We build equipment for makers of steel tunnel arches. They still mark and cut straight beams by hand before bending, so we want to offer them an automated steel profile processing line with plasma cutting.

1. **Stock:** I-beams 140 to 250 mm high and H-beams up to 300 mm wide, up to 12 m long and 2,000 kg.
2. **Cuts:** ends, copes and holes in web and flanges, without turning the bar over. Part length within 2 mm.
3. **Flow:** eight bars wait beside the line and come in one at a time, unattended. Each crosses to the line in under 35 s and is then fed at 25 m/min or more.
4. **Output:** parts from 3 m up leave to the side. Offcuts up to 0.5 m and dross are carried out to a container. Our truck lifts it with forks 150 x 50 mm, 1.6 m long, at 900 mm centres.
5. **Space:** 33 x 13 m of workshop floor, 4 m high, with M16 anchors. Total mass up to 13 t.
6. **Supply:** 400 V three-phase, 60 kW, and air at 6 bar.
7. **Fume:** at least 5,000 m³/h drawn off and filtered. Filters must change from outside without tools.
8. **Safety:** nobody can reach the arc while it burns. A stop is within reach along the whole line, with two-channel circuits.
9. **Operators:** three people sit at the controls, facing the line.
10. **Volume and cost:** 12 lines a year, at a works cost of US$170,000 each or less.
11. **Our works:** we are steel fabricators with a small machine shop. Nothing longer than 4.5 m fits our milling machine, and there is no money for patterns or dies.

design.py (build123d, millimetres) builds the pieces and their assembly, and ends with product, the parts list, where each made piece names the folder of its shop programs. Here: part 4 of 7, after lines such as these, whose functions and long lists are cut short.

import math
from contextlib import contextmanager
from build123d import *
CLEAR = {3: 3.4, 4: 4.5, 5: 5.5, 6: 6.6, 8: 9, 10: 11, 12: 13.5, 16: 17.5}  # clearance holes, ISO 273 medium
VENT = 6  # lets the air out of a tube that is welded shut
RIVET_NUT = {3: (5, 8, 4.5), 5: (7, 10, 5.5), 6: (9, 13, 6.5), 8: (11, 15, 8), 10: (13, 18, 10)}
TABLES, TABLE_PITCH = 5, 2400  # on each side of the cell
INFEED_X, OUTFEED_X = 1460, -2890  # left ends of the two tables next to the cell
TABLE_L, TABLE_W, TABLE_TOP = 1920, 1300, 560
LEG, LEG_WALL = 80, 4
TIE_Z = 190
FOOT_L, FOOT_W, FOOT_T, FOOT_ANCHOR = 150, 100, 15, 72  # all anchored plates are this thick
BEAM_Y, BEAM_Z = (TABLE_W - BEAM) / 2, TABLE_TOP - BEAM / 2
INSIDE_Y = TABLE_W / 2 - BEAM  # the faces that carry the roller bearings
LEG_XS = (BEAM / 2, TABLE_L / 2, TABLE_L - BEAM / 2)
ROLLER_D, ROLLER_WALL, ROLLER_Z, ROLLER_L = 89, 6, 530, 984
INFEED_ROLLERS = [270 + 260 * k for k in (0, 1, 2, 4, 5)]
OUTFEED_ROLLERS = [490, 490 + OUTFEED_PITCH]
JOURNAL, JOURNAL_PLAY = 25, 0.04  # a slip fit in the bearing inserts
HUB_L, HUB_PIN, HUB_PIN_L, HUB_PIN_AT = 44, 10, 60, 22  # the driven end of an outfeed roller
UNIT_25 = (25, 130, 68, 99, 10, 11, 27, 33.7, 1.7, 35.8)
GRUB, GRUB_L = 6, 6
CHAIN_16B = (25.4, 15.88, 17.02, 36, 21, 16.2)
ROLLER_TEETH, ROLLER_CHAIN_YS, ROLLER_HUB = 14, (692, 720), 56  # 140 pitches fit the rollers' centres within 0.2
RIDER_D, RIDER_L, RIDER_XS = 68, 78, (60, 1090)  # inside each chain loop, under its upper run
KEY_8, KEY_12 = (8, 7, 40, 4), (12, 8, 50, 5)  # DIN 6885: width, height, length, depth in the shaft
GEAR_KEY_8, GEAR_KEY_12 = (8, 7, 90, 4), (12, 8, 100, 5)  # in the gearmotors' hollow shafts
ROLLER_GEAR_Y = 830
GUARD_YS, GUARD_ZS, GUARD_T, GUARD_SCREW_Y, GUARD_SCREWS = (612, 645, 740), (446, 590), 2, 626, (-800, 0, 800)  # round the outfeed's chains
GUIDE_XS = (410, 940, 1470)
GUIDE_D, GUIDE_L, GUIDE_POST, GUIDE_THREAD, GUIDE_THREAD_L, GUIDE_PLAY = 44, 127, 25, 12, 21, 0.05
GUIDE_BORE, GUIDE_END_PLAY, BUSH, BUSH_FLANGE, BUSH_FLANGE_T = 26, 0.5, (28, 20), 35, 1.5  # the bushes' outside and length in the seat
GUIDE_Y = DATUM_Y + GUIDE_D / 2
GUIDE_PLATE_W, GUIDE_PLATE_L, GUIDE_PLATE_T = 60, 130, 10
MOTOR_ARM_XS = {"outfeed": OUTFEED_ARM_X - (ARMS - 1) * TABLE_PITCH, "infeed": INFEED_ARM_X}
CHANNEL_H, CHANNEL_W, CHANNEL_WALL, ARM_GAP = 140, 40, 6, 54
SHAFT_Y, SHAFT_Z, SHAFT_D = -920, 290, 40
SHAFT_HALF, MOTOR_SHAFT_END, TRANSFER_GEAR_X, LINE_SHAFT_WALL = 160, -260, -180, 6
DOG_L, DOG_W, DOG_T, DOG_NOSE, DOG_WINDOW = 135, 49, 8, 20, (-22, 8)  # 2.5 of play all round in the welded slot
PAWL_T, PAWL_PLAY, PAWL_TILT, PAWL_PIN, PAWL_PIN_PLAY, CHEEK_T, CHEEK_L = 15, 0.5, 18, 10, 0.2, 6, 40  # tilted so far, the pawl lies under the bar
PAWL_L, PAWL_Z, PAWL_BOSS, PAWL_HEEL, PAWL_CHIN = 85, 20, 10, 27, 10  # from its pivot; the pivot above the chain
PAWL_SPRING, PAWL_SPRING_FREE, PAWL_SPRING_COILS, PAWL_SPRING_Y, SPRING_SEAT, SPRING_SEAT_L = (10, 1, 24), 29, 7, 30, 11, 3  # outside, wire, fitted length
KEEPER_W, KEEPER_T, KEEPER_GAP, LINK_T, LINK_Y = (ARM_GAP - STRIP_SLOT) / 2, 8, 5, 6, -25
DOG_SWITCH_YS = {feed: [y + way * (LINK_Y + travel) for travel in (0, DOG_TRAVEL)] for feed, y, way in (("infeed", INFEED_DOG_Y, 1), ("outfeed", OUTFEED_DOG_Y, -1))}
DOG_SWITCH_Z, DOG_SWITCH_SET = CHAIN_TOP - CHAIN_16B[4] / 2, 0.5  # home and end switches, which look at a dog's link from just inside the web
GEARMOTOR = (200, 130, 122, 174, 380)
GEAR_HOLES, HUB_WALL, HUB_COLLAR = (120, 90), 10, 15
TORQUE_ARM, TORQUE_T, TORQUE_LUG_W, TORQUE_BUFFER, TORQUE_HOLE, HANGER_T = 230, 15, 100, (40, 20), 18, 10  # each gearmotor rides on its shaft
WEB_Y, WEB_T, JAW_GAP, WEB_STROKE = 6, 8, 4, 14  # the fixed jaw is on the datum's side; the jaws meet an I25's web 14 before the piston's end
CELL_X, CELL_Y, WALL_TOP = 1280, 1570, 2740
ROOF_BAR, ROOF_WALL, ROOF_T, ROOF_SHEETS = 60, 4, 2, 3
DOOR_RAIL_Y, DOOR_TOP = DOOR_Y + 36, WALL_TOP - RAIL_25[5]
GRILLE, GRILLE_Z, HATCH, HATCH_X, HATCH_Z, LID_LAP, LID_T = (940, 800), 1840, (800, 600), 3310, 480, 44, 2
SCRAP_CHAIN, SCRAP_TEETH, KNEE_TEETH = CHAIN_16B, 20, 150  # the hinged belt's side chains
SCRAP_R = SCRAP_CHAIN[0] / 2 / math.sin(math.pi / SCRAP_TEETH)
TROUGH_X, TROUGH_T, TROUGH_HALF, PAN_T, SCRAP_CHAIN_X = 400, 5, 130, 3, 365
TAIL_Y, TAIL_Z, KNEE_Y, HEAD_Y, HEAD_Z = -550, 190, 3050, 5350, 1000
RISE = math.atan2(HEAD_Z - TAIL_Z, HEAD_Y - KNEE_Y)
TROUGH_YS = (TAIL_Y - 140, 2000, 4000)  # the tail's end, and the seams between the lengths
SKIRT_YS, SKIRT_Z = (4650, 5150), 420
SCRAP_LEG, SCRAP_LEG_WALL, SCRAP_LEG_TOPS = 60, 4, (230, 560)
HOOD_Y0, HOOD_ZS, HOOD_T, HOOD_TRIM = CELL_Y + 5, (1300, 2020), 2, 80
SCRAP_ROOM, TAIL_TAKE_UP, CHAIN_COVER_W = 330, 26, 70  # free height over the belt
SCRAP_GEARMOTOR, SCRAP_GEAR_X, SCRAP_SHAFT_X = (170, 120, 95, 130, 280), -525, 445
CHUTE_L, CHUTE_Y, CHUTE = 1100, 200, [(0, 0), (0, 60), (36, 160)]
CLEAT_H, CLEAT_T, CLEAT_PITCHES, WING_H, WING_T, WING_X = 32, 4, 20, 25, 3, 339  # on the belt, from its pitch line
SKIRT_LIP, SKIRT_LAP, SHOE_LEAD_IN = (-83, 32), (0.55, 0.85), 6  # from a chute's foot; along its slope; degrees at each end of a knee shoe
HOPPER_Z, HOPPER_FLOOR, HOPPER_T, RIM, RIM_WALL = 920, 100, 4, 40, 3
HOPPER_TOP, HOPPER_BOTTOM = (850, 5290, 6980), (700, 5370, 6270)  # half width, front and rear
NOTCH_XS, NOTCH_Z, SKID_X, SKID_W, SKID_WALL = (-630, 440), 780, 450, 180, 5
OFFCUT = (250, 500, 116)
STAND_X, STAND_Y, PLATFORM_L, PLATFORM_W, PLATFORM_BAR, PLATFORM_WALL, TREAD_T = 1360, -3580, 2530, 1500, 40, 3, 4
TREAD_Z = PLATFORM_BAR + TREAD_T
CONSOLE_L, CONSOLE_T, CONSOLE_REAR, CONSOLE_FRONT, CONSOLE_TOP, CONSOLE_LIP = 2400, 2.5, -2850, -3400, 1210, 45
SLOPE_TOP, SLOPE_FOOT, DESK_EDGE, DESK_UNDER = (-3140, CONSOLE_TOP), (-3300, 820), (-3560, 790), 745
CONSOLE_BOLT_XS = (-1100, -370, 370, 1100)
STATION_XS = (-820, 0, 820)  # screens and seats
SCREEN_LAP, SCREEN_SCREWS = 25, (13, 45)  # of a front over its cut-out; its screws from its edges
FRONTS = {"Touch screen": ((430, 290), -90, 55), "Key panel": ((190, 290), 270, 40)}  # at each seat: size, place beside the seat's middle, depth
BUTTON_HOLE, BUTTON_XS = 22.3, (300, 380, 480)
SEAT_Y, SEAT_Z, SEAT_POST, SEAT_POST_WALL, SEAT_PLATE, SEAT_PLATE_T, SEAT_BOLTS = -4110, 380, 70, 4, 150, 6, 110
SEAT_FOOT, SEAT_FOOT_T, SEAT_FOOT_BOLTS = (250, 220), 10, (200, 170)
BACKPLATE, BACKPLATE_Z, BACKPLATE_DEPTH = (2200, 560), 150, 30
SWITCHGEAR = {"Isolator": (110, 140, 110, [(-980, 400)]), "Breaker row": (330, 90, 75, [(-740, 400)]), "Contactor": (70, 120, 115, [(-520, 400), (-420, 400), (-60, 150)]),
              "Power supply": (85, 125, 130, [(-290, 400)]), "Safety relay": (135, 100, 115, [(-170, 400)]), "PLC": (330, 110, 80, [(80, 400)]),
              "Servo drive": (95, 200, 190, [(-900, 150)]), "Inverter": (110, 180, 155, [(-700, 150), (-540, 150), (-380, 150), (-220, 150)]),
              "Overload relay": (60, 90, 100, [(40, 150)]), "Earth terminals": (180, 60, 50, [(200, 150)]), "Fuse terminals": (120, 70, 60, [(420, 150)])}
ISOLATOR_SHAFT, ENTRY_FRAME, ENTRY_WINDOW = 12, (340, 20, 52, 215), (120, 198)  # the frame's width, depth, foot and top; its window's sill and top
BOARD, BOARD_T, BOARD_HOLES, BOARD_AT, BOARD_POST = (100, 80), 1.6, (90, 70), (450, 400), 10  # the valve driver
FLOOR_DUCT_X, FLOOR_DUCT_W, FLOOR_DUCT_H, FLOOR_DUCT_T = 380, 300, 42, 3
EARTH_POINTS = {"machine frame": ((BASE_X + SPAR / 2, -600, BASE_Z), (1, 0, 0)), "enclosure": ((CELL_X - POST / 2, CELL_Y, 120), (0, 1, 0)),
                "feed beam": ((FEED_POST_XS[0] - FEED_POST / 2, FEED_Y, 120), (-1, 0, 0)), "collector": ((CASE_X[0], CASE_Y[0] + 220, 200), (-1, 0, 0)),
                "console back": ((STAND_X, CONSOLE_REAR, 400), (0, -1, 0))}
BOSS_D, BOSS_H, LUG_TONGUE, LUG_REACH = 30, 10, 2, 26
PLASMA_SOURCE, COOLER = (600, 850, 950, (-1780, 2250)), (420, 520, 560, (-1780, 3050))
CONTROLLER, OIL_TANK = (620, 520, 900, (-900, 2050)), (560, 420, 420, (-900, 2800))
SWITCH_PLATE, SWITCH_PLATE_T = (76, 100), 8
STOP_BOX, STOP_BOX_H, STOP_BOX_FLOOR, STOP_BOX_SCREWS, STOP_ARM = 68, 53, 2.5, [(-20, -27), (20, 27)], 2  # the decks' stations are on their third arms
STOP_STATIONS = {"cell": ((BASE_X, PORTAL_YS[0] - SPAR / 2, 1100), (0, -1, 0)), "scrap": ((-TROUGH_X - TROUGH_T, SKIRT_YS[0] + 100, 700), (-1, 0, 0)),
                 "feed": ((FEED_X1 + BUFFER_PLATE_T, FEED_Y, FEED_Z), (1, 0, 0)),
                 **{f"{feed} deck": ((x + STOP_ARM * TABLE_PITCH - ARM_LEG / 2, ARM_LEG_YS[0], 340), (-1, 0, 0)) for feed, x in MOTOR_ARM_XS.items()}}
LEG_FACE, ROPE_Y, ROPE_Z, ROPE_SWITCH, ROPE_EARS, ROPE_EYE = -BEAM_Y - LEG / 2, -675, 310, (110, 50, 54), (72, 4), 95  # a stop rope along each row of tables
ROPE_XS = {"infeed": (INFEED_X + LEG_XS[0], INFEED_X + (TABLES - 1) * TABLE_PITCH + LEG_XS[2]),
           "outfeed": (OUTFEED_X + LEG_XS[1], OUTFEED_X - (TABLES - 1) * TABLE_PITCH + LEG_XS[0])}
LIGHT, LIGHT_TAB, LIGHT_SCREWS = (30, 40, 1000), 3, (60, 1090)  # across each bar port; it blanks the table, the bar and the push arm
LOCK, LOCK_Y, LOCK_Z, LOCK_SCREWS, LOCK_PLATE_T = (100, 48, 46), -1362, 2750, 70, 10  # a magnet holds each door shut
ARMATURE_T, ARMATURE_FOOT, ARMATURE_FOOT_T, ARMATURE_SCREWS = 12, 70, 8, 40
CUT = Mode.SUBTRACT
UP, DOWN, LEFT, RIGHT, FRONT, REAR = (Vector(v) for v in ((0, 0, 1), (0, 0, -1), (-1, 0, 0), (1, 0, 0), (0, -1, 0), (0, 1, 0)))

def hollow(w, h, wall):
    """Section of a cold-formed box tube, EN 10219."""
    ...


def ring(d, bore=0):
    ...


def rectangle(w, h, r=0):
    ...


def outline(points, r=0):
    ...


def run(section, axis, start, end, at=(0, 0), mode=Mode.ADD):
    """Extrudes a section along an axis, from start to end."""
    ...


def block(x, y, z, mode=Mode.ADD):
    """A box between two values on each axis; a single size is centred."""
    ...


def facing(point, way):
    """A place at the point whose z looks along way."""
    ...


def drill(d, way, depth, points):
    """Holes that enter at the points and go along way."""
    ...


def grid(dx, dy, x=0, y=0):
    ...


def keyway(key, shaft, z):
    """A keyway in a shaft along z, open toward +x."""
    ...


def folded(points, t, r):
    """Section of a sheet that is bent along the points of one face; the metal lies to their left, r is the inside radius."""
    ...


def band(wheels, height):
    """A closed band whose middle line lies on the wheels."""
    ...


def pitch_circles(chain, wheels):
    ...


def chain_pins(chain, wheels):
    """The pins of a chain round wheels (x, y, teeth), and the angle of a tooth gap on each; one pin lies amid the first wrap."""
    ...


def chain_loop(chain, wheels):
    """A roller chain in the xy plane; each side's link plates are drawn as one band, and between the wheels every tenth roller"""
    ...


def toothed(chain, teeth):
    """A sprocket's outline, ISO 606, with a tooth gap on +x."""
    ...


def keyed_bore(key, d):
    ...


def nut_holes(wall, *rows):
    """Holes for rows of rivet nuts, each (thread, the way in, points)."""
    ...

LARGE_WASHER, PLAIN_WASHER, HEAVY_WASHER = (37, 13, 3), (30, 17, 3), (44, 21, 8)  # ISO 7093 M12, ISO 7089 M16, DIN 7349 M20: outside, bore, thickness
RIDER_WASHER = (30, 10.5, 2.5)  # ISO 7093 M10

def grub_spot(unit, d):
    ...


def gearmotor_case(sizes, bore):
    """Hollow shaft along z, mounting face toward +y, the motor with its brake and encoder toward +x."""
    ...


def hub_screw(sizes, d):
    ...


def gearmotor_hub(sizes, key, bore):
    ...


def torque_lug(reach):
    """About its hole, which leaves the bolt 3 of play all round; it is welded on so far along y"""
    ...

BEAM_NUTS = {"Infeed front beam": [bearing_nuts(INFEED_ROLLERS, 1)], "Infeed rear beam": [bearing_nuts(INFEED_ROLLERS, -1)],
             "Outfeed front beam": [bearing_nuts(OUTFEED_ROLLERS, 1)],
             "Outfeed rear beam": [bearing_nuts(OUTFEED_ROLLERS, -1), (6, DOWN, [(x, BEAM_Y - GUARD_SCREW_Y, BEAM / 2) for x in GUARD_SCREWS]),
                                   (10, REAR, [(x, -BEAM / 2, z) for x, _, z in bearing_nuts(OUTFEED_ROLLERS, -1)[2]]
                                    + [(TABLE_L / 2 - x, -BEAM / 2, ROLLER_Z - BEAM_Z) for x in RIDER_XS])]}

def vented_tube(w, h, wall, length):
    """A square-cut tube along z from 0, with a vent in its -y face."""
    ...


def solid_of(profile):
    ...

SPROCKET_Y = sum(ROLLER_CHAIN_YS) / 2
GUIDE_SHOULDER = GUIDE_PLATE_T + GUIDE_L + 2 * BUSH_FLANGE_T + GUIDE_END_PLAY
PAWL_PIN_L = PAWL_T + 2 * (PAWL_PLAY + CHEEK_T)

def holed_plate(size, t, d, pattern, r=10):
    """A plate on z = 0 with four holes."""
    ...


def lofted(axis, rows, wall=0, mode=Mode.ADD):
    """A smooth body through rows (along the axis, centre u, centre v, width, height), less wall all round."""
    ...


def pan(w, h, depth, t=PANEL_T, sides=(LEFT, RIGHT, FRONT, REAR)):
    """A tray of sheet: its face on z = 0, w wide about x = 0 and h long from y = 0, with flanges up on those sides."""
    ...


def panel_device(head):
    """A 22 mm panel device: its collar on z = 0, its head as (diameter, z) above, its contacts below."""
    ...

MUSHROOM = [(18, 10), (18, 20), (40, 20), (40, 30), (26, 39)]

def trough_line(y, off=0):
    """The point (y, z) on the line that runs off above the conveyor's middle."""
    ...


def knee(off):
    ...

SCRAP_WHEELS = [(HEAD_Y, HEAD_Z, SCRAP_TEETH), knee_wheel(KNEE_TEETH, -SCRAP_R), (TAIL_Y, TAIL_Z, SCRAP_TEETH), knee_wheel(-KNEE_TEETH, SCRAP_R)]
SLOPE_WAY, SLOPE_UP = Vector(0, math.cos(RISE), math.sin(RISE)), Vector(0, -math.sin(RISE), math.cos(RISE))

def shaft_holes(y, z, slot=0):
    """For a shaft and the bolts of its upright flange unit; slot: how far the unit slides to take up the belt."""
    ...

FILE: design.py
def make_trough_head_side():
    head = Vector(0, HEAD_Y, HEAD_Z)
    top, nose, chin = ((p.Y, p.Z) for p in (head + SLOPE_UP * TROUGH_HALF, head + SLOPE_WAY * TROUGH_HALF, head - SLOPE_UP * TROUGH_HALF))
    with BuildPart() as side:
        with BuildSketch(Plane.YZ):
            with BuildLine():
                Polyline(top, trough_line(TROUGH_YS[2], TROUGH_HALF), trough_line(TROUGH_YS[2], -TROUGH_HALF), (SKIRT_YS[0], SKIRT_Z), (SKIRT_YS[1], SKIRT_Z),
                         trough_line(SKIRT_YS[1], -TROUGH_HALF), chin)
                ThreePointArc(chin, nose, top)
            make_face()
        extrude(amount=TROUGH_T)
        shaft_holes(HEAD_Y, HEAD_Z)
    return side.part


def trough_sheet(points, t=PAN_T, half=TROUGH_X):
    with BuildPart() as sheet:
        run(folded(points, t, 2 * t), "X", -half, half)
    return sheet.part


PAN_OFF = -TROUGH_HALF  # the returning cleats pass 14 above the pans


def make_tail_pan():
    low = trough_line(TROUGH_YS[0], PAN_OFF)
    return trough_sheet([(low[0], TAIL_Z + TROUGH_HALF), low, trough_line(TROUGH_YS[1], PAN_OFF)])


def make_knee_pan():
    return trough_sheet([trough_line(TROUGH_YS[1], PAN_OFF), knee(PAN_OFF), trough_line(SKIRT_YS[0], PAN_OFF)])


def make_chain_cover():
    """Keeps fingers off a side chain where the trough is open."""
    return trough_sheet([trough_line(y, TROUGH_HALF) for y in (TROUGH_YS[2] + 10, HEAD_Y - 45)], PAN_T, CHAIN_COVER_W / 2)


TRACK_W, TRACK_T, TRACK_L, TRACK_Y = 50, 8, (3000, 1900), TAIL_Y + 200  # under the side chains of both runs
TRACK_OFF, RETURN_OFF = (run_off - SCRAP_CHAIN[4] / 2 - 0.2 for run_off in (SCRAP_R, -SCRAP_R))


def track(length):
    with BuildPart() as bar:
        block(TRACK_W, (0, length), (-TRACK_T, 0))
    return bar.part


def make_level_track():
    return track(TRACK_L[0])


def make_rising_track():
    return track(TRACK_L[1])


def make_return_track():
    """Carries a returning side chain down the slope and through the knee; its upper end is bent down as a lead-in"""
    off = RETURN_OFF - TRACK_T
    return trough_sheet([trough_line(TRACK_Y + TRACK_L[0], off), knee(off), trough_line(HEAD_Y - 300, off), trough_line(HEAD_Y - 230, off - 16)], TRACK_T, TRACK_W / 2)


SIDE_GUIDE = (TROUGH_X - SCRAP_CHAIN_X - SCRAP_CHAIN[3] / 2 - 1, 16)


def make_side_guide():
    """Lies on a level track and keeps the chain in line"""
    with BuildPart() as bar:
        block(SIDE_GUIDE[0], (0, TRACK_L[0]), (0, SIDE_GUIDE[1]))
    return bar.part


def make_knee_shoe():
    """Holds the carrying run down through the knee; about the middle of its curve"""
    r = -pitch_circles(SCRAP_CHAIN, SCRAP_WHEELS)[3][2] - SCRAP_CHAIN[4] / 2 - 0.5
    with BuildPart() as shoe:
        revolve(Plane.XZ * Pos(0, 12 - r) * rectangle(TRACK_W / 2, 24), Axis.X, math.degrees(RISE) + 2 * SHOE_LEAD_IN)
    return shoe.part


def make_slag_chute():
    with BuildPart() as chute:
        run(folded(CHUTE, PAN_T, PAN_T), "X", -CHUTE_L / 2, CHUTE_L / 2)
    return chute.part


def make_chain_skirt():
    """Lies on a slag chute and leads what falls over the side chain, to the inside of the belt's wings"""
    foot, slope = Vector(CHUTE[1]), Vector(CHUTE[2]) - Vector(CHUTE[1])
    lap = [foot + slope * part + UP.cross(slope).normalized() * PAN_T for part in SKIRT_LAP]
    with BuildPart() as skirt:
        run(folded([SKIRT_LIP, *lap], PAN_T, PAN_T), "X", -CHUTE_L / 2, CHUTE_L / 2)
    return skirt.part


def make_scrap_chain():
    return chain_loop(SCRAP_CHAIN, SCRAP_WHEELS)


def make_apron_chain():
    """Hinged steel slats with side wings and cleats, between the two side chains; slats and wings are drawn as bands"""
    edge, circles, pins = SCRAP_CHAIN_X - SCRAP_CHAIN[3] / 2, pitch_circles(SCRAP_CHAIN, SCRAP_WHEELS), chain_pins(SCRAP_CHAIN, SCRAP_WHEELS)[0]
    with BuildPart() as belt:
        run(band(circles, CLEAT_T), "Z", -edge, edge)
        for z in (-WING_X - WING_T, WING_X):
            run(band([(x, y, r + WING_H / 2) for x, y, r in circles], WING_H), "Z", z, z + WING_T)
        with Locations(*(Plane(pins[k], pins[k + 1] - pins[k - 1], UP) for k in range(0, len(pins) - CLEAT_PITCHES // 2, CLEAT_PITCHES))):
            Box(CLEAT_T, CLEAT_H, 2 * WING_X, align=(Align.CENTER, Align.MIN, Align.CENTER))
    return belt.part

def make_belt_sprocket():
    with BuildPart() as sprocket:
        run(toothed(SCRAP_CHAIN, SCRAP_TEETH), "Z", -SCRAP_CHAIN[5] / 2, SCRAP_CHAIN[5] / 2)
        run(ring(ROLLER_HUB), "Z", -30, 30)
        run(keyed_bore(KEY_8, JOURNAL), "Z", -30, 30, mode=CUT)
        drill(8, REAR, ROLLER_HUB / 2, [(0, -ROLLER_HUB / 2, 21)])  # set screw
    return sprocket.part


def belt_shaft(start, keys):
    with BuildPart() as shaft:
        run(ring(JOURNAL - JOURNAL_PLAY), "Z", start, SCRAP_SHAFT_X)
        for key, z in keys:
            keyway(key, JOURNAL, z)
    return shaft.part


BELT_SHAFT_KEYS = [(KEY_8, -SCRAP_CHAIN_X), (KEY_8, SCRAP_CHAIN_X), (GEAR_KEY_8, SCRAP_GEAR_X)]


def make_tail_shaft():
    return belt_shaft(-SCRAP_SHAFT_X, BELT_SHAFT_KEYS[:2])


def make_head_shaft():
    return belt_shaft(SCRAP_GEAR_X - SCRAP_GEARMOTOR[1] / 2 - HUB_COLLAR, BELT_SHAFT_KEYS)


def make_scrap_gearmotor():
    return gearmotor_case(SCRAP_GEARMOTOR, JOURNAL)


def make_scrap_gearmotor_hub():
    return gearmotor_hub(SCRAP_GEARMOTOR, KEY_8, JOURNAL)


def make_scrap_torque_lug():
    return torque_lug(-SCRAP_GEAR_X - TROUGH_X - TROUGH_T)


def make_trough_leg():
    with BuildPart() as leg:
        run(hollow(SCRAP_LEG, SCRAP_LEG, SCRAP_LEG_WALL), "Z", FOOT_T, SCRAP_LEG_TOPS[0])
    return leg.part


def make_trough_head_leg():
    with BuildPart() as leg:
        run(hollow(SCRAP_LEG, SCRAP_LEG, SCRAP_LEG_WALL), "Z", FOOT_T, SCRAP_LEG_TOPS[1])
    return leg.part


HOOD_EDGE = [(HOOD_Y0, HOOD_ZS[0]), (TROUGH_YS[2], HOOD_ZS[1])]


def make_hood_side():
    with BuildPart() as side:
        run(outline([trough_line(HOOD_Y0, TROUGH_HALF), knee(TROUGH_HALF), trough_line(TROUGH_YS[2], TROUGH_HALF), *HOOD_EDGE[::-1]]), "X", 0, HOOD_T)
    return side.part


def make_hood_roof():
    return trough_sheet(HOOD_EDGE, HOOD_T, TROUGH_X + TROUGH_T)


def make_hood_end():
    with BuildPart() as end:
        block(2 * (TROUGH_X + TROUGH_T), (0, HOOD_T), (round(trough_line(TROUGH_YS[2], SCRAP_R + SCRAP_ROOM)[1]), HOOD_ZS[1]))
    return end.part


def make_hood_trim():
    with BuildPart() as trim:
        run(outline([*HOOD_EDGE, *((y, z - HOOD_TRIM) for y, z in HOOD_EDGE[::-1])]), "X", 0, PAN_T)
    return trim.part


def hopper_corner(side, rear, z):
    """A point on an inside corner of the hopper."""
    f = (z - HOPPER_FLOOR) / (HOPPER_Z - HOPPER_FLOOR)
    half, *ys = (a + (b - a) * f for a, b in zip(HOPPER_BOTTOM, HOPPER_TOP))
    return Vector(side * half, ys[rear], z)


def hopper_wall(points):
    """A plate whose inner face has these corners, anticlockwise as seen from outside."""
    plane = Plane(points[0], points[1] - points[0], (points[1] - points[0]).cross(points[-1] - points[0]))
    with BuildPart() as wall:
        extrude(plane * outline([tuple(plane.to_local_coords(p))[:2] for p in points]), HOPPER_T, dir=plane.z_dir)
    return wall.part


def wall_corners(a, b):
    return [hopper_corner(*a, HOPPER_FLOOR), hopper_corner(*b, HOPPER_FLOOR), hopper_corner(*b, HOPPER_Z), hopper_corner(*a, HOPPER_Z)]


def make_hopper_front():
    """The conveyor's head lies in its notch"""
    corners, (left, right) = wall_corners((-1, 0), (1, 0)), NOTCH_XS
    notch = [Vector(x, hopper_corner(1, 0, z).Y, z) for x, z in ((right, HOPPER_Z), (right, NOTCH_Z), (left, NOTCH_Z), (left, HOPPER_Z))]
    return hopper_wall(corners[:3] + notch + corners[3:])


def make_hopper_rear():
    return hopper_wall(wall_corners((1, 1), (-1, 1)))


def make_hopper_right_side():
    return hopper_wall(wall_corners((1, 0), (1, 1)))


def make_hopper_left_side():
    return hopper_wall(wall_corners((-1, 1), (-1, 0)))


def make_hopper_floor():
    half, front, rear = HOPPER_BOTTOM
    with BuildPart() as floor:
        block(2 * half, (front, rear), (HOPPER_FLOOR - HOPPER_T, HOPPER_FLOOR))
    return floor.part


def make_hopper_skid():
    """Takes a lift truck's fork"""
    with BuildPart() as skid:
        run(hollow(HOPPER_FLOOR - HOPPER_T, SKID_W, SKID_WALL), "Y", *HOPPER_BOTTOM[1:], ((HOPPER_FLOOR - HOPPER_T) / 2, 0))
    return skid.part


def rim(length):
    return vented_tube(RIM, RIM, RIM_WALL, length)


def make_hopper_side_rim():
    return rim(HOPPER_TOP[2] - HOPPER_TOP[1] + RIM)


def make_hopper_rear_rim():
    return rim(2 * HOPPER_TOP[0] - RIM)


def make_hopper_front_rim():
    return rim(HOPPER_TOP[0] - RIM / 2 - NOTCH_XS[1])


def make_hopper_short_rim():
    return rim(HOPPER_TOP[0] - RIM / 2 + NOTCH_XS[0])


def make_offcut():
    """The end of an I25, lying on the edges of its flanges."""
    depth, length, flange = OFFCUT
    with BuildPart() as offcut:
        block(depth, length, (0, flange))
        for z in ((0, (flange - WEB_T) / 2), ((flange + WEB_T) / 2, flange)):
            block(depth - 26, length, z, CUT)
    return offcut.part


# ================================================================ console
def make_platform_long_bar():
    return vented_tube(PLATFORM_BAR, PLATFORM_BAR, PLATFORM_WALL, PLATFORM_L)


def make_platform_cross_bar():
    return vented_tube(PLATFORM_BAR, PLATFORM_BAR, PLATFORM_WALL, PLATFORM_W - 2 * PLATFORM_BAR)


CONSOLE_BOLTS = [(x, y) for x in CONSOLE_BOLT_XS for y in (CONSOLE_FRONT + 28, CONSOLE_REAR - 28)]
TREAD_NUTS = 8, DOWN, [(x, y, TREAD_T) for x, y in CONSOLE_BOLTS + [p for x in STATION_XS for p in grid(*SEAT_FOOT_BOLTS, x, SEAT_Y)]]


def make_tread_plate():
    with BuildPart() as plate:
        run(rectangle(PLATFORM_L, PLATFORM_W, 6), "Z", 0, TREAD_T, (0, STAND_Y))
        nut_holes(TREAD_T, TREAD_NUTS)
    return plate.part


CONSOLE_HALF = CONSOLE_L / 2 - CONSOLE_T
CONSOLE_SKIN = [(CONSOLE_REAR, CONSOLE_TOP - CONSOLE_LIP), (CONSOLE_REAR, CONSOLE_TOP), SLOPE_TOP, SLOPE_FOOT, DESK_EDGE, (DESK_EDGE[0], DESK_UNDER + CONSOLE_T)]
KNEE_SKIN = [(DESK_EDGE[0], DESK_UNDER), (CONSOLE_FRONT, DESK_UNDER), (CONSOLE_FRONT, TREAD_Z), (CONSOLE_FRONT + CONSOLE_LIP, TREAD_Z)]
BACK_SCREWS = [(x, z) for x in (-1175, -390, 390, 1175) for z in (TREAD_Z + 28, CONSOLE_TOP - 28)]
CABLE_PORT = (FLOOR_DUCT_X - STAND_X, 150)  # in the console's back
ENTRY_SCREWS = [(CABLE_PORT[0] + s * 120, TREAD_Z + 28) for s in (-1, 1)]
TOP_NUTS, SILL_NUTS = ((5, FRONT, [(x, CONSOLE_REAR, z) for x, z in spots]) for spots in (BACK_SCREWS[1::2], BACK_SCREWS[::2] + ENTRY_SCREWS))


def console_face(top, foot, x=0):
    """The middle of a sloping face of the console, looking out of it."""
    a, b = Vector(x, *top), Vector(x, *foot)
    return Plane((a + b) / 2, RIGHT, RIGHT.cross(a - b)).location


FRONTS_AT = {name: [console_face(SLOPE_TOP, SLOPE_FOOT, x + beside) for x in STATION_XS] for name, (_, beside, _) in FRONTS.items()}
BUTTONS_AT = [console_face(SLOPE_FOOT, DESK_EDGE, x) for x in BUTTON_XS]


def front_screws(name):
    return grid(*(side - 2 * edge for side, edge in zip(FRONTS[name][0], SCREEN_SCREWS)))


def make_console_top():
    with BuildPart() as top:
        run(folded(CONSOLE_SKIN, CONSOLE_T, 3), "X", -CONSOLE_HALF, CONSOLE_HALF)
        for name, (size, _, _) in FRONTS.items():
            with Locations(*FRONTS_AT[name]):
                Box(*(side - 2 * SCREEN_LAP for side in size), 4 * CONSOLE_T, mode=CUT)
                with Locations(*front_screws(name)):
                    Cylinder(CLEAR[5] / 2, 4 * CONSOLE_T, mode=CUT)
        with Locations(*BUTTONS_AT):
            Cylinder(BUTTON_HOLE / 2, 4 * CONSOLE_T, mode=CUT)
        nut_holes(CONSOLE_T, TOP_NUTS)
    return top.part


def make_console_front():
    with BuildPart() as front:
        run(folded(KNEE_SKIN, CONSOLE_T, 3), "X", -CONSOLE_HALF, CONSOLE_HALF)
        drill(CLEAR[8], UP, CONSOLE_T, [(x, y, TREAD_Z) for x, y in CONSOLE_BOLTS[::2]])
    return front.part


def make_console_sill():
    with BuildPart() as sill:
        run(folded([(CONSOLE_REAR - CONSOLE_LIP, TREAD_Z), (CONSOLE_REAR, TREAD_Z), (CONSOLE_REAR, TREAD_Z + CONSOLE_LIP)], CONSOLE_T, 3), "X", -CONSOLE_HALF, CONSOLE_HALF)
        drill(CLEAR[8], UP, CONSOLE_T, [(x, y, TREAD_Z) for x, y in CONSOLE_BOLTS[1::2]])
        nut_holes(CONSOLE_T, SILL_NUTS)
    return sill.part


def make_console_side():
    with BuildPart() as side:
        run(outline([*CONSOLE_SKIN[1:-1], *KNEE_SKIN[:-1], (CONSOLE_REAR, TREAD_Z)], 3), "X", 0, CONSOLE_T)
    return side.part


ISOLATOR_AT = Vector(SWITCHGEAR["Isolator"][3][0]) + Vector(0, BACKPLATE_Z)
ISOLATOR_REACH = CONSOLE_REAR + LID_T - CONSOLE_FRONT - CONSOLE_T - BACKPLATE_DEPTH - SWITCHGEAR["Isolator"][2] + 15


def make_cable_entry_frame():
    """Stays on the sill when the back comes off; the inserts that grip each cable aren't drawn"""
    w, depth, low, top = ENTRY_FRAME
    with BuildPart() as entry:
        block((CABLE_PORT[0] - w / 2, CABLE_PORT[0] + w / 2), (0, depth), (low, top))
        run(rectangle(ENTRY_WINDOW[1] - ENTRY_WINDOW[0], FLOOR_DUCT_W, 5), "Y", 0, depth, (sum(ENTRY_WINDOW) / 2, CABLE_PORT[0]), CUT)
        drill(CLEAR[5], REAR, depth, [(x, 0, z) for x, z in ENTRY_SCREWS])
    return entry.part


def make_isolator_handle():
    with BuildPart() as handle:
        add(panel_device([(64, 10), (64, 18)]))
        run(rectangle(16, 76, 6), "Z", 18, 40)
        run(ring(ISOLATOR_SHAFT), "Z", -ISOLATOR_REACH, 0)
    return handle.part


def make_console_back():
    with BuildPart() as back:
        block(CONSOLE_L, (0, LID_T), (TREAD_Z + 4, CONSOLE_TOP - 4))
        run(rectangle(2 * ENTRY_FRAME[3] + 2, ENTRY_FRAME[0] + 2), "Y", 0, LID_T, (0, CABLE_PORT[0]), CUT)
        drill(BUTTON_HOLE, REAR, LID_T, [(ISOLATOR_AT.X, 0, ISOLATOR_AT.Y)])
        with BuildSketch(Plane.XZ):  # cooling slots, low and high
            with Locations((500, 220), (-500, 1050)):
                with GridLocations(110, 20, 4, 4):
                    SlotOverall(96, 8)
        extrude(amount=-LID_T, mode=CUT)
        drill(CLEAR[6], REAR, LID_T, [(x, 0, z) for x, z in BACK_SCREWS])  # wide, for screws that lie far apart
    return back.part


def gear_screws(name):
    w, h, _, spots = SWITCHGEAR[name]
    return [(x, y + s * (h / 2 + 10)) for x, y in spots for s in (-1, 1)]


BACKPLATE_NUTS = [(5, UP, [(x, y, 0) for name in SWITCHGEAR for x, y in gear_screws(name)]), (3, UP, [(x, y, 0) for x, y in grid(*BOARD_HOLES, *BOARD_AT)])]


def make_backplate():
    with BuildPart() as plate:
        pan(*BACKPLATE, BACKPLATE_DEPTH, CONSOLE_T, (FRONT, REAR))
        nut_holes(CONSOLE_T, *BACKPLATE_NUTS)
    return plate.part


def switchgear(name):
    """A unit on the backplate, with its fixing lugs and two rows of terminals"""
    w, h, depth, _ = SWITCHGEAR[name]
    with BuildPart() as unit:
        block(w, h, (0, 0.7 * depth))
        run(rectangle(w, h - 36, 3), "Z", 0, depth)
        block(24, h + 36, (0, 4))
        drill(CLEAR[5], UP, 4, [(0, s * (h / 2 + 10), 0) for s in (-1, 1)])
        drill(6, DOWN, 6, [(15 * (k - (w // 15 - 1) / 2), s * (h / 2 - 9), 0.7 * depth) for k in range(w // 15) for s in (-1, 1)])
    return unit.part


def make_isolator():
    with BuildPart() as isolator:
        add(switchgear("Isolator"))
        drill(ISOLATOR_SHAFT + 0.5, DOWN, 20, [(0, 0, SWITCHGEAR["Isolator"][2])])
    return isolator.part


def make_earth_terminals():
    return switchgear("Earth terminals")


def make_breaker_row():
    return switchgear("Breaker row")


def make_contactor():
    return switchgear("Contactor")


def make_overload_relay():
    return switchgear("Overload relay")


def make_fuse_terminals():
    return switchgear("Fuse terminals")


def make_power_supply():
    return switchgear("Power supply")


def make_safety_relay():
    return switchgear("Safety relay")


def make_plc():
    return switchgear("PLC")


def make_servo_drive():
    return switchgear("Servo drive")


def make_inverter():
    return switchgear("Inverter")


def make_valve_board():
    with BuildPart() as board:
        block(*BOARD, (0, BOARD_T))
        drill(3.2, UP, BOARD_T, [(x, y, 0) for x, y in grid(*BOARD_HOLES)])
    return board.part


def make_board_spacer():
    with BuildPart() as spacer:
        run(ring(6, 3.2), "Z", 0, BOARD_POST)
    return spacer.part


def front_unit(name):
    """Its front lies on z = 0, and is screwed on from behind."""
    size, _, depth = FRONTS[name]
    run(rectangle(*size, 6), "Z", 0, 12)
    block(*(side - 2 * SCREEN_LAP - 2 for side in size), (-depth, 0))
    drill(5, UP, 9, [(x, y, 0) for x, y in front_screws(name)])


def make_touch_screen():
    with BuildPart() as screen:
        front_unit("Touch screen")
        block(*(side - 36 for side in FRONTS["Touch screen"][0]), (11, 12), CUT)
    return screen.part


def make_key_panel():
    with BuildPart() as keys:
        front_unit("Key panel")
        with BuildSketch(Plane.XY.offset(12)):
            with GridLocations(38, 42, 4, 6):
                RectangleRounded(28, 28, 4)
        extrude(amount=1.5)
    return keys.part


def make_seat_foot():
    return holed_plate(SEAT_FOOT, SEAT_FOOT_T, CLEAR[8] + 1, SEAT_FOOT_BOLTS, 15)


def make_seat_post():
    with BuildPart() as post:
        run(ring(SEAT_POST, SEAT_POST - 2 * SEAT_POST_WALL), "Z", TREAD_Z + SEAT_FOOT_T, SEAT_Z - SEAT_PLATE_T)
        drill(VENT, FRONT, 6, [(0, SEAT_POST / 2, SEAT_Z - 60)])
    return post.part


def make_seat_plate():
    return holed_plate((SEAT_PLATE, SEAT_PLATE), SEAT_PLATE_T, CLEAR[8], (SEAT_BOLTS, SEAT_BOLTS))


def make_seat():
    """A tub seat that faces +y; its rim falls from the back to the knees."""
    rows = [(0, 0, 0, 200, 200), (40, 0, 10, 400, 380), (130, 0, 10, 530, 480), (280, 0, -10, 570, 500), (460, 0, -30, 560, 510)]
    with BuildPart() as seat:
        lofted("Z", rows)
        lofted("Z", [(85, 0, 10, 400, 360), (135, 0, 10, 500, 450), (280, 0, -10, 546, 476), (470, 0, -30, 536, 486)], mode=CUT)
        with BuildSketch(Plane.YZ):
            with BuildLine():
                Spline((-320, 440), (-190, 400), (-60, 270), (120, 210), (300, 120))
                Polyline((300, 120), (300, 500), (-320, 500), (-320, 440))
            make_face()
        extrude(amount=300, both=True, mode=CUT)
        drill(8, UP, 18, [(x, y, 0) for x, y in grid(SEAT_BOLTS, SEAT_BOLTS)])
    return seat.part


FLOOR_DUCT_YS = (CONSOLE_REAR + 330, -CELL_Y + 30)


def make_floor_duct():
    """Covers the cables between the console and the cell"""
    half, inside = FLOOR_DUCT_W / 2, FLOOR_DUCT_H - FLOOR_DUCT_T
    with BuildPart() as cover:
        run(folded([(0, -half - 40), (0, -half), (inside, -half), (inside, half), (0, half), (0, half + 40)][::-1], FLOOR_DUCT_T, FLOOR_DUCT_T), "Y", *FLOOR_DUCT_YS)
    return cover.part


def cabinet_unit(size):
    """A bought unit in a sheet case on four feet, with its panel recess and louvres"""
    w, depth, h, _ = size
    with BuildPart() as unit:
        run(rectangle(w, depth, 20), "Z", 60, h)
        for x, y in grid(w - 100, depth - 100):
            run(ring(60), "Z", 0, 60, (x, y))
        for k in range(8):
            block(w - 120, (depth / 2 - 8, depth / 2), (120 + 30 * k, 132 + 30 * k), CUT)
        block(w - 120, (depth / 2 - 4, depth / 2), (h - 170, h - 60), CUT)
    return unit.part


def make_plasma_source():
    return cabinet_unit(PLASMA_SOURCE)


def make_torch_cooler():
    return cabinet_unit(COOLER)


def make_robot_controller():
    return cabinet_unit(CONTROLLER)


def make_hydraulic_pack():
    """Tank, pump motor and a manifold of four solenoid valves"""
    h = OIL_TANK[2]
    with BuildPart() as pack:
        add(cabinet_unit(OIL_TANK))
        run(ring(190), "Z", h, h + 340, (-130, 40))
        block((20, 250), (-170, -70), (h, h + 90))
        for k in range(4):
            block((28 + 56 * k, 74 + 56 * k), (-200, -40), (h + 90, h + 150))
    return pack.part


# ================================================================ stops and guards
ROPE_SCREWS = [(0, s * ROPE_EARS[0] / 2) for s in (-1, 1)]


def make_switch_plate():
    """Tapped for a stop station and for a rope switch."""
    with BuildPart() as plate:
        run(rectangle(*SWITCH_PLATE, 6), "Z", 0, SWITCH_PLATE_T)
        for d, points in ((4, STOP_BOX_SCREWS), (6, ROPE_SCREWS)):
            drill(d, UP, SWITCH_PLATE_T, [(x, y, 0) for x, y in points])
    return plate.part


def make_stop_box():
    with BuildPart() as case:
        run(rectangle(STOP_BOX, STOP_BOX, 5), "Z", 0, STOP_BOX_H)
        drill(CLEAR[4], UP, STOP_BOX_FLOOR, [(x, y, 0) for x, y in STOP_BOX_SCREWS])
        drill(9, UP, STOP_BOX_H, [(x, y, STOP_BOX_FLOOR) for x, y in STOP_BOX_SCREWS])
    return case.part


def make_stop_button():
    with BuildPart() as button:
        solid_of([(29.5, 0), (29.5, 10), *MUSHROOM])
    return button.part


def make_rope_switch():
    """The rope pulls on its plunger, toward +x; it trips when the rope is pulled or goes slack."""
    length, w, h = ROPE_SWITCH
    with BuildPart() as switch:
        run(rectangle(length, w, 5), "Z", 0, h)
        run(rectangle(24, ROPE_EARS[0] + 18, 6), "Z", 0, ROPE_EARS[1])
        run(ring(16), "X", length / 2, ROPE_EYE, (0, h / 2))
        run(ring(22), "Z", h, h + 12)  # reset button
        drill(CLEAR[6], UP, ROPE_EARS[1], [(x, y, 0) for x, y in ROPE_SCREWS])
    return switch.part


def make_rope_anchor():
    """Stands out from a table's leg, whose face is y = 0; the rope's tension spring hooks into it."""
    reach = ROPE_Y - LEG_FACE
    with BuildPart() as anchor:
        run(outline([(0, -25), (0, 25), (reach - 15, 15), (reach - 15, -15)]), "X", -SWITCH_PLATE_T / 2, SWITCH_PLATE_T / 2)
        drill(10, RIGHT, SWITCH_PLATE_T, [(-SWITCH_PLATE_T / 2, reach, 0)])
    return anchor.part


def make_light_curtain():
    """Sender or receiver; it looks toward +y."""
    (w, depth, length), mid = LIGHT, sum(LIGHT_SCREWS) / 2
    with BuildPart() as bar:
        block(w, (0, depth), (mid - length / 2, mid + length / 2))
        block(w, (0, LIGHT_TAB), (LIGHT_SCREWS[0] - 10, LIGHT_SCREWS[1] + 10))
        block(w / 2, (depth - 1, depth), (mid - length / 2 + 10, mid + length / 2 - 10), CUT)  # its window
        drill(CLEAR[6], REAR, LIGHT_TAB, [(0, 0, z) for z in LIGHT_SCREWS])
    return bar.part


def lock_screws(z):
    return [(s * LOCK_SCREWS / 2, 0, z) for s in (-1, 1)]


def make_lock_plate():
    """Welded behind the door header; the lock hangs under it."""
    with BuildPart() as plate:
        block(LOCK[0] + 10, (DOOR_RAIL_Y + ROOF_BAR / 2 - LOCK_Y, LOCK[1] / 2 + 4), (0, LOCK_PLATE_T))
        drill(6, UP, LOCK_PLATE_T, lock_screws(0))
    return plate.part


def make_guard_lock():
    with BuildPart() as lock:
        run(rectangle(*LOCK[:2], 3), "Z", -LOCK[2], 0)
        drill(CLEAR[6], DOWN, LOCK[2], lock_screws(0))
    return lock.part


def make_lock_armature():
    """Its foot lies on a leaf's top flange, under the rail, which is y = 0."""
    near, far = (LOCK_Y - DOOR_RAIL_Y + s * LOCK[1] / 2 - 2 for s in (-1, 1))
    with BuildPart() as armature:
        block(ARMATURE_FOOT, (-20, near), (0, ARMATURE_FOOT_T))
        block(ARMATURE_T, (near, far), (0, LOCK[2]))
        drill(6, UP, ARMATURE_FOOT_T, [(s * ARMATURE_SCREWS / 2, 0, 0) for s in (-1, 1)])
    return armature.part


# ================================================================ putting it together
places, bodies, joins, joints, couples, drives, mounted, stops, loops, springs = {}, {"frame": []}, [], [], [], [], [], [], [], []
orders = [[]]  # the steps of the whole, and of the groups that are being built aside
SCREWS = {"Cap screw": "ISO4762", "Hex bolt": "ISO4017", "Set screw": "ISO4026", "Nut": "ISO4032", "Lock nut": "ISO7040"}
# Screws on what turns, travels or shakes go in with medium thread lock


def place(piece, at, body=None):
    """One more copy of a piece; gives its name."""
    places.setdefault(piece, []).append(at)
    copy = f"{piece}-{len(places[piece])}"
    if body:
        bodies.setdefault(body, []).append(copy)
    return copy


def step(copies, way=UP, travel=300, **how):
    """The next step of the order: the copies come from that way."""
    orders[-1].append({"put": list(copies), **(how or {"from": list(way), "travel": travel})})


def put(piece, at, way=UP, travel=300, body=None, weld=(), **how):
    copy = place(piece, at, body)
    step([copy], way, travel, **how)
    join(copy, "weld", *weld)
    return copy


def join(copy, kind, *others):
    joins.extend([copy, other, kind] for other in others)


@contextmanager
def group(name, way=UP, travel=1000, **how):
    """What is put inside is built aside, and then goes in as one."""
    orders.append([])
    yield
    steps = orders.pop()
    orders[-1].append({"group": name, "steps": steps})
    step(["@" + name], way, travel, **how)


def fasten(piece, spots, body, travel, then):
    """Along their axes; then: a further move outward, where they sit in a corner."""
    way = spots[0].z_axis.direction
    step([place(piece, spot, body) for spot in spots], way, travel, **({"path": [list(way * travel), list(then)]} if then else {}))


def screws(kind, d, length, points, way, body=None, at=Pos(), travel=0, then=None):
    """Screws whose heads seat at the points and look along way; at: the frame that both are given in."""
    fasten(f"{kind} M{d}x{length}", [at * facing(p, way) for p in points], body, travel or length + 2, then)


def nuts(d, points, way, body=None, at=Pos(), then=None, kind="Lock nut", travel=0):
    fasten(f"{kind} M{d}", [at * facing(p, way) for p in points], body, travel or 2 * d, then)


def set_rivet_nuts(copy, *rows, then=None):
    """Sets the rows of rivet nuts that a copy has holes for."""
    piece, _, number = copy.rpartition("-")
    for d, way, points in rows:
        fasten(f"Rivet nut M{d}", [places[piece][int(number) - 1] * facing(p, -way) for p in points], None, RIVET_NUT[d][1] + 2, then)
        join(copy, "crimp", *orders[-1][-1]["put"])


def joint(name, kind, on, at, axis, span=None, **more):
    joints.append({"name": name, "type": kind, "on": on, "moves": name, "at": list(at), "axis": list(axis), **({"range": list(span)} if span else {}), **more})
    return name


def frame(origin, x, z):
    return Plane(origin, x, z).location


def bearing_unit(size, at, body):
    """Places a flange unit's housing and insert; gives their names."""
    housing, insert = place(f"{size} bearing housing", at), place(f"{size} bearing insert", at, body)
    return housing, insert


def bearing_bolts(unit, at, body, length):
    screws("Hex bolt", unit[4], length, [(s * unit[3] / 2, 0, unit[5]) for s in (-1, 1)], UP, at=at)
    screws("Set screw", GRUB, GRUB_L, [grub_spot(unit, unit[0] + 2 * GRUB_L)], FRONT, body, at)


def earth_boss(name, host):
    """A bare boss with a screw of its own, for the lug of an earth lead."""
    at = facing(*EARTH_POINTS[name])
    put("Earth boss", at, at.z_axis.direction, 20, weld=[host])
    put("Earth lug", at * Pos(0, 0, BOSS_H), at.z_axis.direction, 20)
    screws("Cap screw", 6, 10, [(0, 0, BOSS_H + LUG_TONGUE)], UP, at=at)


def stop_box_at(name):
    return facing(*STOP_STATIONS[name]) * Pos(0, 0, SWITCH_PLATE_T)


def fit_stop_station(name, host):
    at = stop_box_at(name)
    put("Switch plate", at * Pos(0, 0, -SWITCH_PLATE_T), at.z_axis.direction, 20, weld=[host])
    step([place("Stop box", at), place("Stop button", at * Pos(0, 0, STOP_BOX_H))], at.z_axis.direction, 20)
    screws("Cap screw", 4, 10, [(x, y, STOP_BOX_FLOOR) for x, y in STOP_BOX_SCREWS], UP, at=at, travel=STOP_BOX_H + 10)


def rope_switch_at(feed):
    start, end = ROPE_XS[feed]
    return frame((start, LEG_FACE - SWITCH_PLATE_T, ROPE_Z), RIGHT if end > start else LEFT, FRONT)


def fit_rope_ends(feed, legs):
    """legs: a table's front legs, by their x."""
    (start, end), at = ROPE_XS[feed], rope_switch_at(feed)
    if start in legs:
        put("Switch plate", at * Pos(0, 0, -SWITCH_PLATE_T), FRONT, 20, weld=[legs[start]])
        put("Rope switch", at, FRONT, 20)
        screws("Cap screw", 6, 10, [(x, y, ROPE_EARS[1]) for x, y in ROPE_SCREWS], UP, at=at)
    if end in legs:
        put("Rope anchor", Pos(end, LEG_FACE, ROPE_Z), FRONT, 20, weld=[legs[end]])


def fit_roller(name, x, driven=False, bolt=30):
    """A roller between two faces that stand 2 INSIDE_Y apart."""
    axis = frame((x, 0, ROLLER_Z), RIGHT, REAR)
    ends = [axis * Rot(0, 180, 0), axis]
    seats = [end * Pos(0, 0, INSIDE_Y) * Rot(0, 180, 0) for end in ends]
    joint(name, "hinge", "frame", axis.position, REAR)
    with group(name, UP, 200):
        tube = put("Driven roller tube" if driven else "Roller tube", axis, body=name)
        stubs = [put(piece, end * Pos(0, 0, ROLLER_L / 2), way, 60, name, weld=[tube])
                 for piece, end, way in zip(("Roller stub", "Roller hub" if driven else "Roller stub"), ends, (FRONT, REAR))]
        units = [bearing_unit("Roller", seat, name) for seat in seats]
        for stub, unit, way in list(zip(stubs, units, (FRONT, REAR)))[:2 - driven]:
            step(unit, way, 50)
    if driven:
        step(units[1], UP, 100)
    for seat in seats[:2 - driven]:
        bearing_bolts(UNIT_25, seat, name, bolt)
    return axis, stubs[1], seats[1]


def fit_table(x0, feed):
    """The welded frame, built upside down from its top ring; gives its rear beam and its front legs."""
    mid, infeed = x0 + TABLE_L / 2, feed == "Infeed"
    front = put(f"{feed} front beam", Pos(mid, -BEAM_Y, BEAM_Z))
    ends = [put("Table end beam", Pos(x0 + x, 0, BEAM_Z) * Rot(0, 0, turn), REAR, weld=[front]) for x, turn in ((LEG_XS[0], -90), (LEG_XS[2], 90))]
    cross = put("Table cross beam", frame((mid, -INSIDE_Y, BEAM_Z), LEFT, REAR), REAR, weld=[front])
    rear = put(f"{feed} rear beam", Pos(mid, BEAM_Y, BEAM_Z) * Rot(0, 0, 180), REAR, weld=[*ends, cross])
    legs = {(x, s): put("Table leg", Pos(x0 + x, s * BEAM_Y, FOOT_T) * Rot(0, 0, 90 - 90 * s), DOWN, weld=[beam]) for x in LEG_XS for s, beam in ((-1, front), (1, rear))}
    for s in (-1, 1):
        for a, b in zip(LEG_XS, LEG_XS[1:]):
            put("Table side tie", frame((x0 + a + LEG / 2, s * BEAM_Y, TIE_Z), REAR, RIGHT), DOWN, weld=[legs[a, s], legs[b, s]])
    for x in LEG_XS:
        put("Table cross tie", frame((x0 + x, LEG / 2 - BEAM_Y, TIE_Z), LEFT, REAR), DOWN, weld=[legs[x, -1], legs[x, 1]])
    mounted.extend(put("Table foot", Pos(x0 + x, s * BEAM_Y, 0), DOWN, 50, weld=[leg]) for (x, s), leg in legs.items())
    for x in GUIDE_XS if infeed else ():
        at = Pos(x0 + x, GUIDE_Y, TABLE_TOP)
        plate = put("Guide plate", at, weld=[rear])
        put("Guide post", at, weld=[plate])
    for beam, piece in ((front, f"{feed} front beam"), (rear, f"{feed} rear beam")):
        set_rivet_nuts(beam, *BEAM_NUTS[piece])
    return rear, {x0 + x: legs[x, -1] for x in LEG_XS}


def fit_guide(name, x):
    at = Pos(x, GUIDE_Y, TABLE_TOP)
    foot = at * Pos(0, 0, GUIDE_PLATE_T + BUSH_FLANGE_T + 0.1)
    joint(name, "hinge", "frame", at.position, UP)
    with group(name, UP, 200):
        roller = put("Guide roller", foot, body=name)
        for z, way in ((0, DOWN), (GUIDE_L, UP)):
            join(put("Guide bush", foot * facing((0, 0, z), way), way, 30, name), "press", roller)
    put("Large washer", at * Pos(0, 0, GUIDE_SHOULDER))
    nuts(GUIDE_THREAD, [(0, 0, GUIDE_SHOULDER + LARGE_WASHER[2])], UP, at=at)


ROLLER_GEAR_AT = frame((OUTFEED_X + OUTFEED_ROLLERS[0], ROLLER_GEAR_Y, ROLLER_Z), RIGHT, REAR)


def fit_tables():
    """Gives the outfeed's sprockets."""
    sprockets = []
    for feed, first, way in (("Infeed", INFEED_X, 1), ("Outfeed", OUTFEED_X, -1)):
        for k in range(TABLES):
            name, x0 = f"{feed.lower()} table {k + 1}", first + way * k * TABLE_PITCH
            motor = (way, k) == (-1, 0)
            with group(name, **({"path": [[0, 0, 150], [-400, 0, 0], [0, 0, 1000]]} if motor else {})):  # that one reaches under the portal
                rear, legs = fit_table(x0, feed)
                fit_rope_ends(feed.lower(), legs)
                if way > 0:
                    for n, x in enumerate(INFEED_ROLLERS):
                        fit_roller(f"{name} roller {n + 1}", x0 + x)
                    for n, x in enumerate(GUIDE_XS):
                        fit_guide(f"{name} guide {n + 1}", x0 + x)
                    continue
                floor = put("Guard floor", Pos(x0 + TABLE_L / 2, 0), REAR, weld=[rear])
                if k in (0, TABLES - 1):
                    put("Guard end", Pos(x0 + (GUARD_T / 2 if k else TABLE_L - GUARD_T / 2), 0), UP, weld=[floor])
                if motor:
                    hanger = put("Lug hanger", Pos(ROLLER_GEAR_AT.position.X - TORQUE_ARM, BEAM_Y + LEG / 2 - HANGER_T / 2), DOWN, 50, weld=[rear])
                    weld_torque_lug("Roller", ROLLER_GEAR_AT, REAR, hanger)
                sprockets += [fit_driven_roller(f"{name} roller {n + 1}", x0 + x, motor and n == 0) for n, x in enumerate(OUTFEED_ROLLERS)]
                riders = [(x0 + x, TABLE_W / 2, ROLLER_Z) for x in RIDER_XS[k == TABLES - 1:]]
                step([place("Chain rider", facing(p, REAR)) for p in riders], REAR, 100)
                step([place("Rider washer", facing(p, REAR) * Pos(0, 0, RIDER_L)) for p in riders], REAR, 20)
                screws("Hex bolt", 10, 110, [Vector(p) + REAR * (RIDER_L + RIDER_WASHER[2]) for p in riders], REAR)
    return sorted(sprockets, reverse=True)


def fit_roller_chains(sprockets):
    for k, (right, left) in enumerate(zip(sprockets, sprockets[1:])):
        chain = put("Roller chain", frame((left[0], ROLLER_CHAIN_YS[k % 2], ROLLER_Z), RIGHT, REAR), in_place="threaded")
        driver, follower = (left, right) if k == 0 else (right, left)
        couples.append({"follows": follower[1], "drive": driver[1], "between": [follower[2], driver[2]], "belt": chain})
    for k in range(TABLES):
        at = Pos(OUTFEED_X - k * TABLE_PITCH + TABLE_L / 2, 0)
        put("Chain guard" if k else "Motor chain guard", at, UP, 150)
        screws("Cap screw", 6, 16, [(x, GUARD_SCREW_Y, TABLE_TOP + GUARD_T) for x in GUARD_SCREWS], UP, at=at)


def torque_seat(case_at, sizes):
    """Where the buffers stand on a gearmotor's torque arm, which points away from the motor; the scrap drive's lies under its motor."""
    end = 1 if sizes is SCRAP_GEARMOTOR else -1
    return case_at * facing((end * TORQUE_ARM, sizes[2] + TORQUE_T * (end > 0), 0), REAR * end), end


def weld_torque_lug(kind, case_at, way, host, sizes=GEARMOTOR):
    """way: from the host toward the gearmotor."""
    seat = torque_seat(case_at, sizes)[0] * Pos(0, 0, TORQUE_BUFFER[1])
    put(f"{kind} torque lug", frame(seat.position, seat.z_axis.direction.cross(way), seat.z_axis.direction), way, weld=[host])


def fit_gearmotor(kind, case_at, hub_at, way, body, bore=JOURNAL, sizes=GEARMOTOR):
    """Slid onto its keyed shaft, which alone locates it; a lug is held between two rubber buffers on its torque arm."""
    unit = [place(f"{kind} gearmotor", case_at), place(f"{kind} gearmotor hub", hub_at, body)]
    step(unit, way, 250)
    screws("Set screw", 8, HUB_WALL, [hub_screw(sizes, bore + 2 * HUB_WALL)], FRONT, body, hub_at)
    seat, end = torque_seat(case_at, sizes)
    put("Torque arm", case_at * frame((0, sizes[2], 0), RIGHT * end, REAR), way, 150)
    screws("Hex bolt", 10, 30, [(x, sizes[2] + TORQUE_T, z) for x, z in grid(*GEAR_HOLES)], REAR, at=case_at)
    top = 2 * TORQUE_BUFFER[1] + TORQUE_T
    for piece, z in (("Torque buffer", 0), ("Torque buffer", top - TORQUE_BUFFER[1]), ("Large washer", top)):
        put(piece, seat * Pos(0, 0, z), way, 80)
    screws("Hex bolt", 12, 80, [(0, 0, top + LARGE_WASHER[2])], UP, at=seat)
    return unit

def fit_driven_roller(name, x, motor):
    name = "outfeed rollers" if motor else name
    axis, hub, seat = fit_roller(name, x, driven=True)
    shaft = put("Drive spindle" if motor else "Roller spindle", axis, REAR, body=name)
    bearing_bolts(UNIT_25, seat, name, 30)
    outer = axis * Pos(0, 0, TABLE_W / 2)
    step(bearing_unit("Roller", outer, name), REAR, 300)
    bearing_bolts(UNIT_25, outer, name, 30)
    pin = put("Roller pin", axis * facing((0, -HUB_PIN_L / 2, ROLLER_L / 2 - HUB_PIN_AT), REAR), UP, 100, name)
    join(pin, "press", hub, shaft)
    key_at = lambda y: axis * Pos(JOURNAL / 2 - KEY_8[3], 0, y)
    join(put("Roller key", key_at(SPROCKET_Y), RIGHT, 20, name), "press", shaft)
    sprocket = put("Double sprocket", axis * Pos(0, 0, SPROCKET_Y), REAR, body=name)
    screws("Set screw", 8, 16, [(0, -JOURNAL / 2 - 16, SPROCKET_Y)], FRONT, name, axis)
    if motor:
        join(put("Gear key", key_at(ROLLER_GEAR_Y), RIGHT, 20, name), "press", shaft)
        unit = fit_gearmotor("Roller", ROLLER_GEAR_AT, ROLLER_GEAR_AT, REAR, name)
        drives.append({"joint": name, "by": unit, "rated": 125, "peak": 220, "speed": 645, "brake": True})
    return x, name, sprocket


def transfer_gear(feed):
    return frame((MOTOR_ARM_XS[feed] + TRANSFER_GEAR_X, SHAFT_Y, SHAFT_Z), FRONT, LEFT)


def dog_switches(feed):
    return [facing((MOTOR_ARM_XS[feed] - ARM_GAP / 2 - DOG_SWITCH_SET, y, DOG_SWITCH_Z), RIGHT) for y in DOG_SWITCH_YS[feed]]


def fit_dog(name, at, body):
    """Gives its shoe."""
    pivot, across = at * Pos(0, -PAWL_L, PAWL_Z), at.x_axis.direction
    shoe = put("Dog shoe", at, body=body)
    cheeks = [put("Dog cheek", pivot * Pos(s * (PAWL_PIN_L - CHEEK_T) / 2, 0), UP, 50, body, weld=[shoe]) for s in (-1, 1)]
    for s in (-1, 1):
        put("Attachment link", at * Pos(s * (CHAIN_16B[3] + LINK_T + 0.2) / 2, LINK_Y), DOWN, 50, body, weld=[shoe])
    seat = at * Pos(0, PAWL_SPRING_Y - PAWL_L, DOG_T - SPRING_SEAT_L)
    spring = put("Pawl spring", seat, UP, 50, body)
    pawl = put("Dog pawl", pivot, UP, 50, joint(name, "hinge", body, pivot.position, -across, (0, PAWL_TILT)))
    join(put("Pawl pin", pivot * facing((-PAWL_PIN_L / 2, 0, 0), RIGHT), across, 40, body), "press", *cheeks)
    springs.append({"copy": spring, "from": [body, list(seat.position)], "to": [name, list(seat.position + UP * PAWL_SPRING[2])]})
    stops.extend({"joint": name, "at": angle, "between": [pawl, shoe]} for angle in (0, PAWL_TILT))
    return shoe
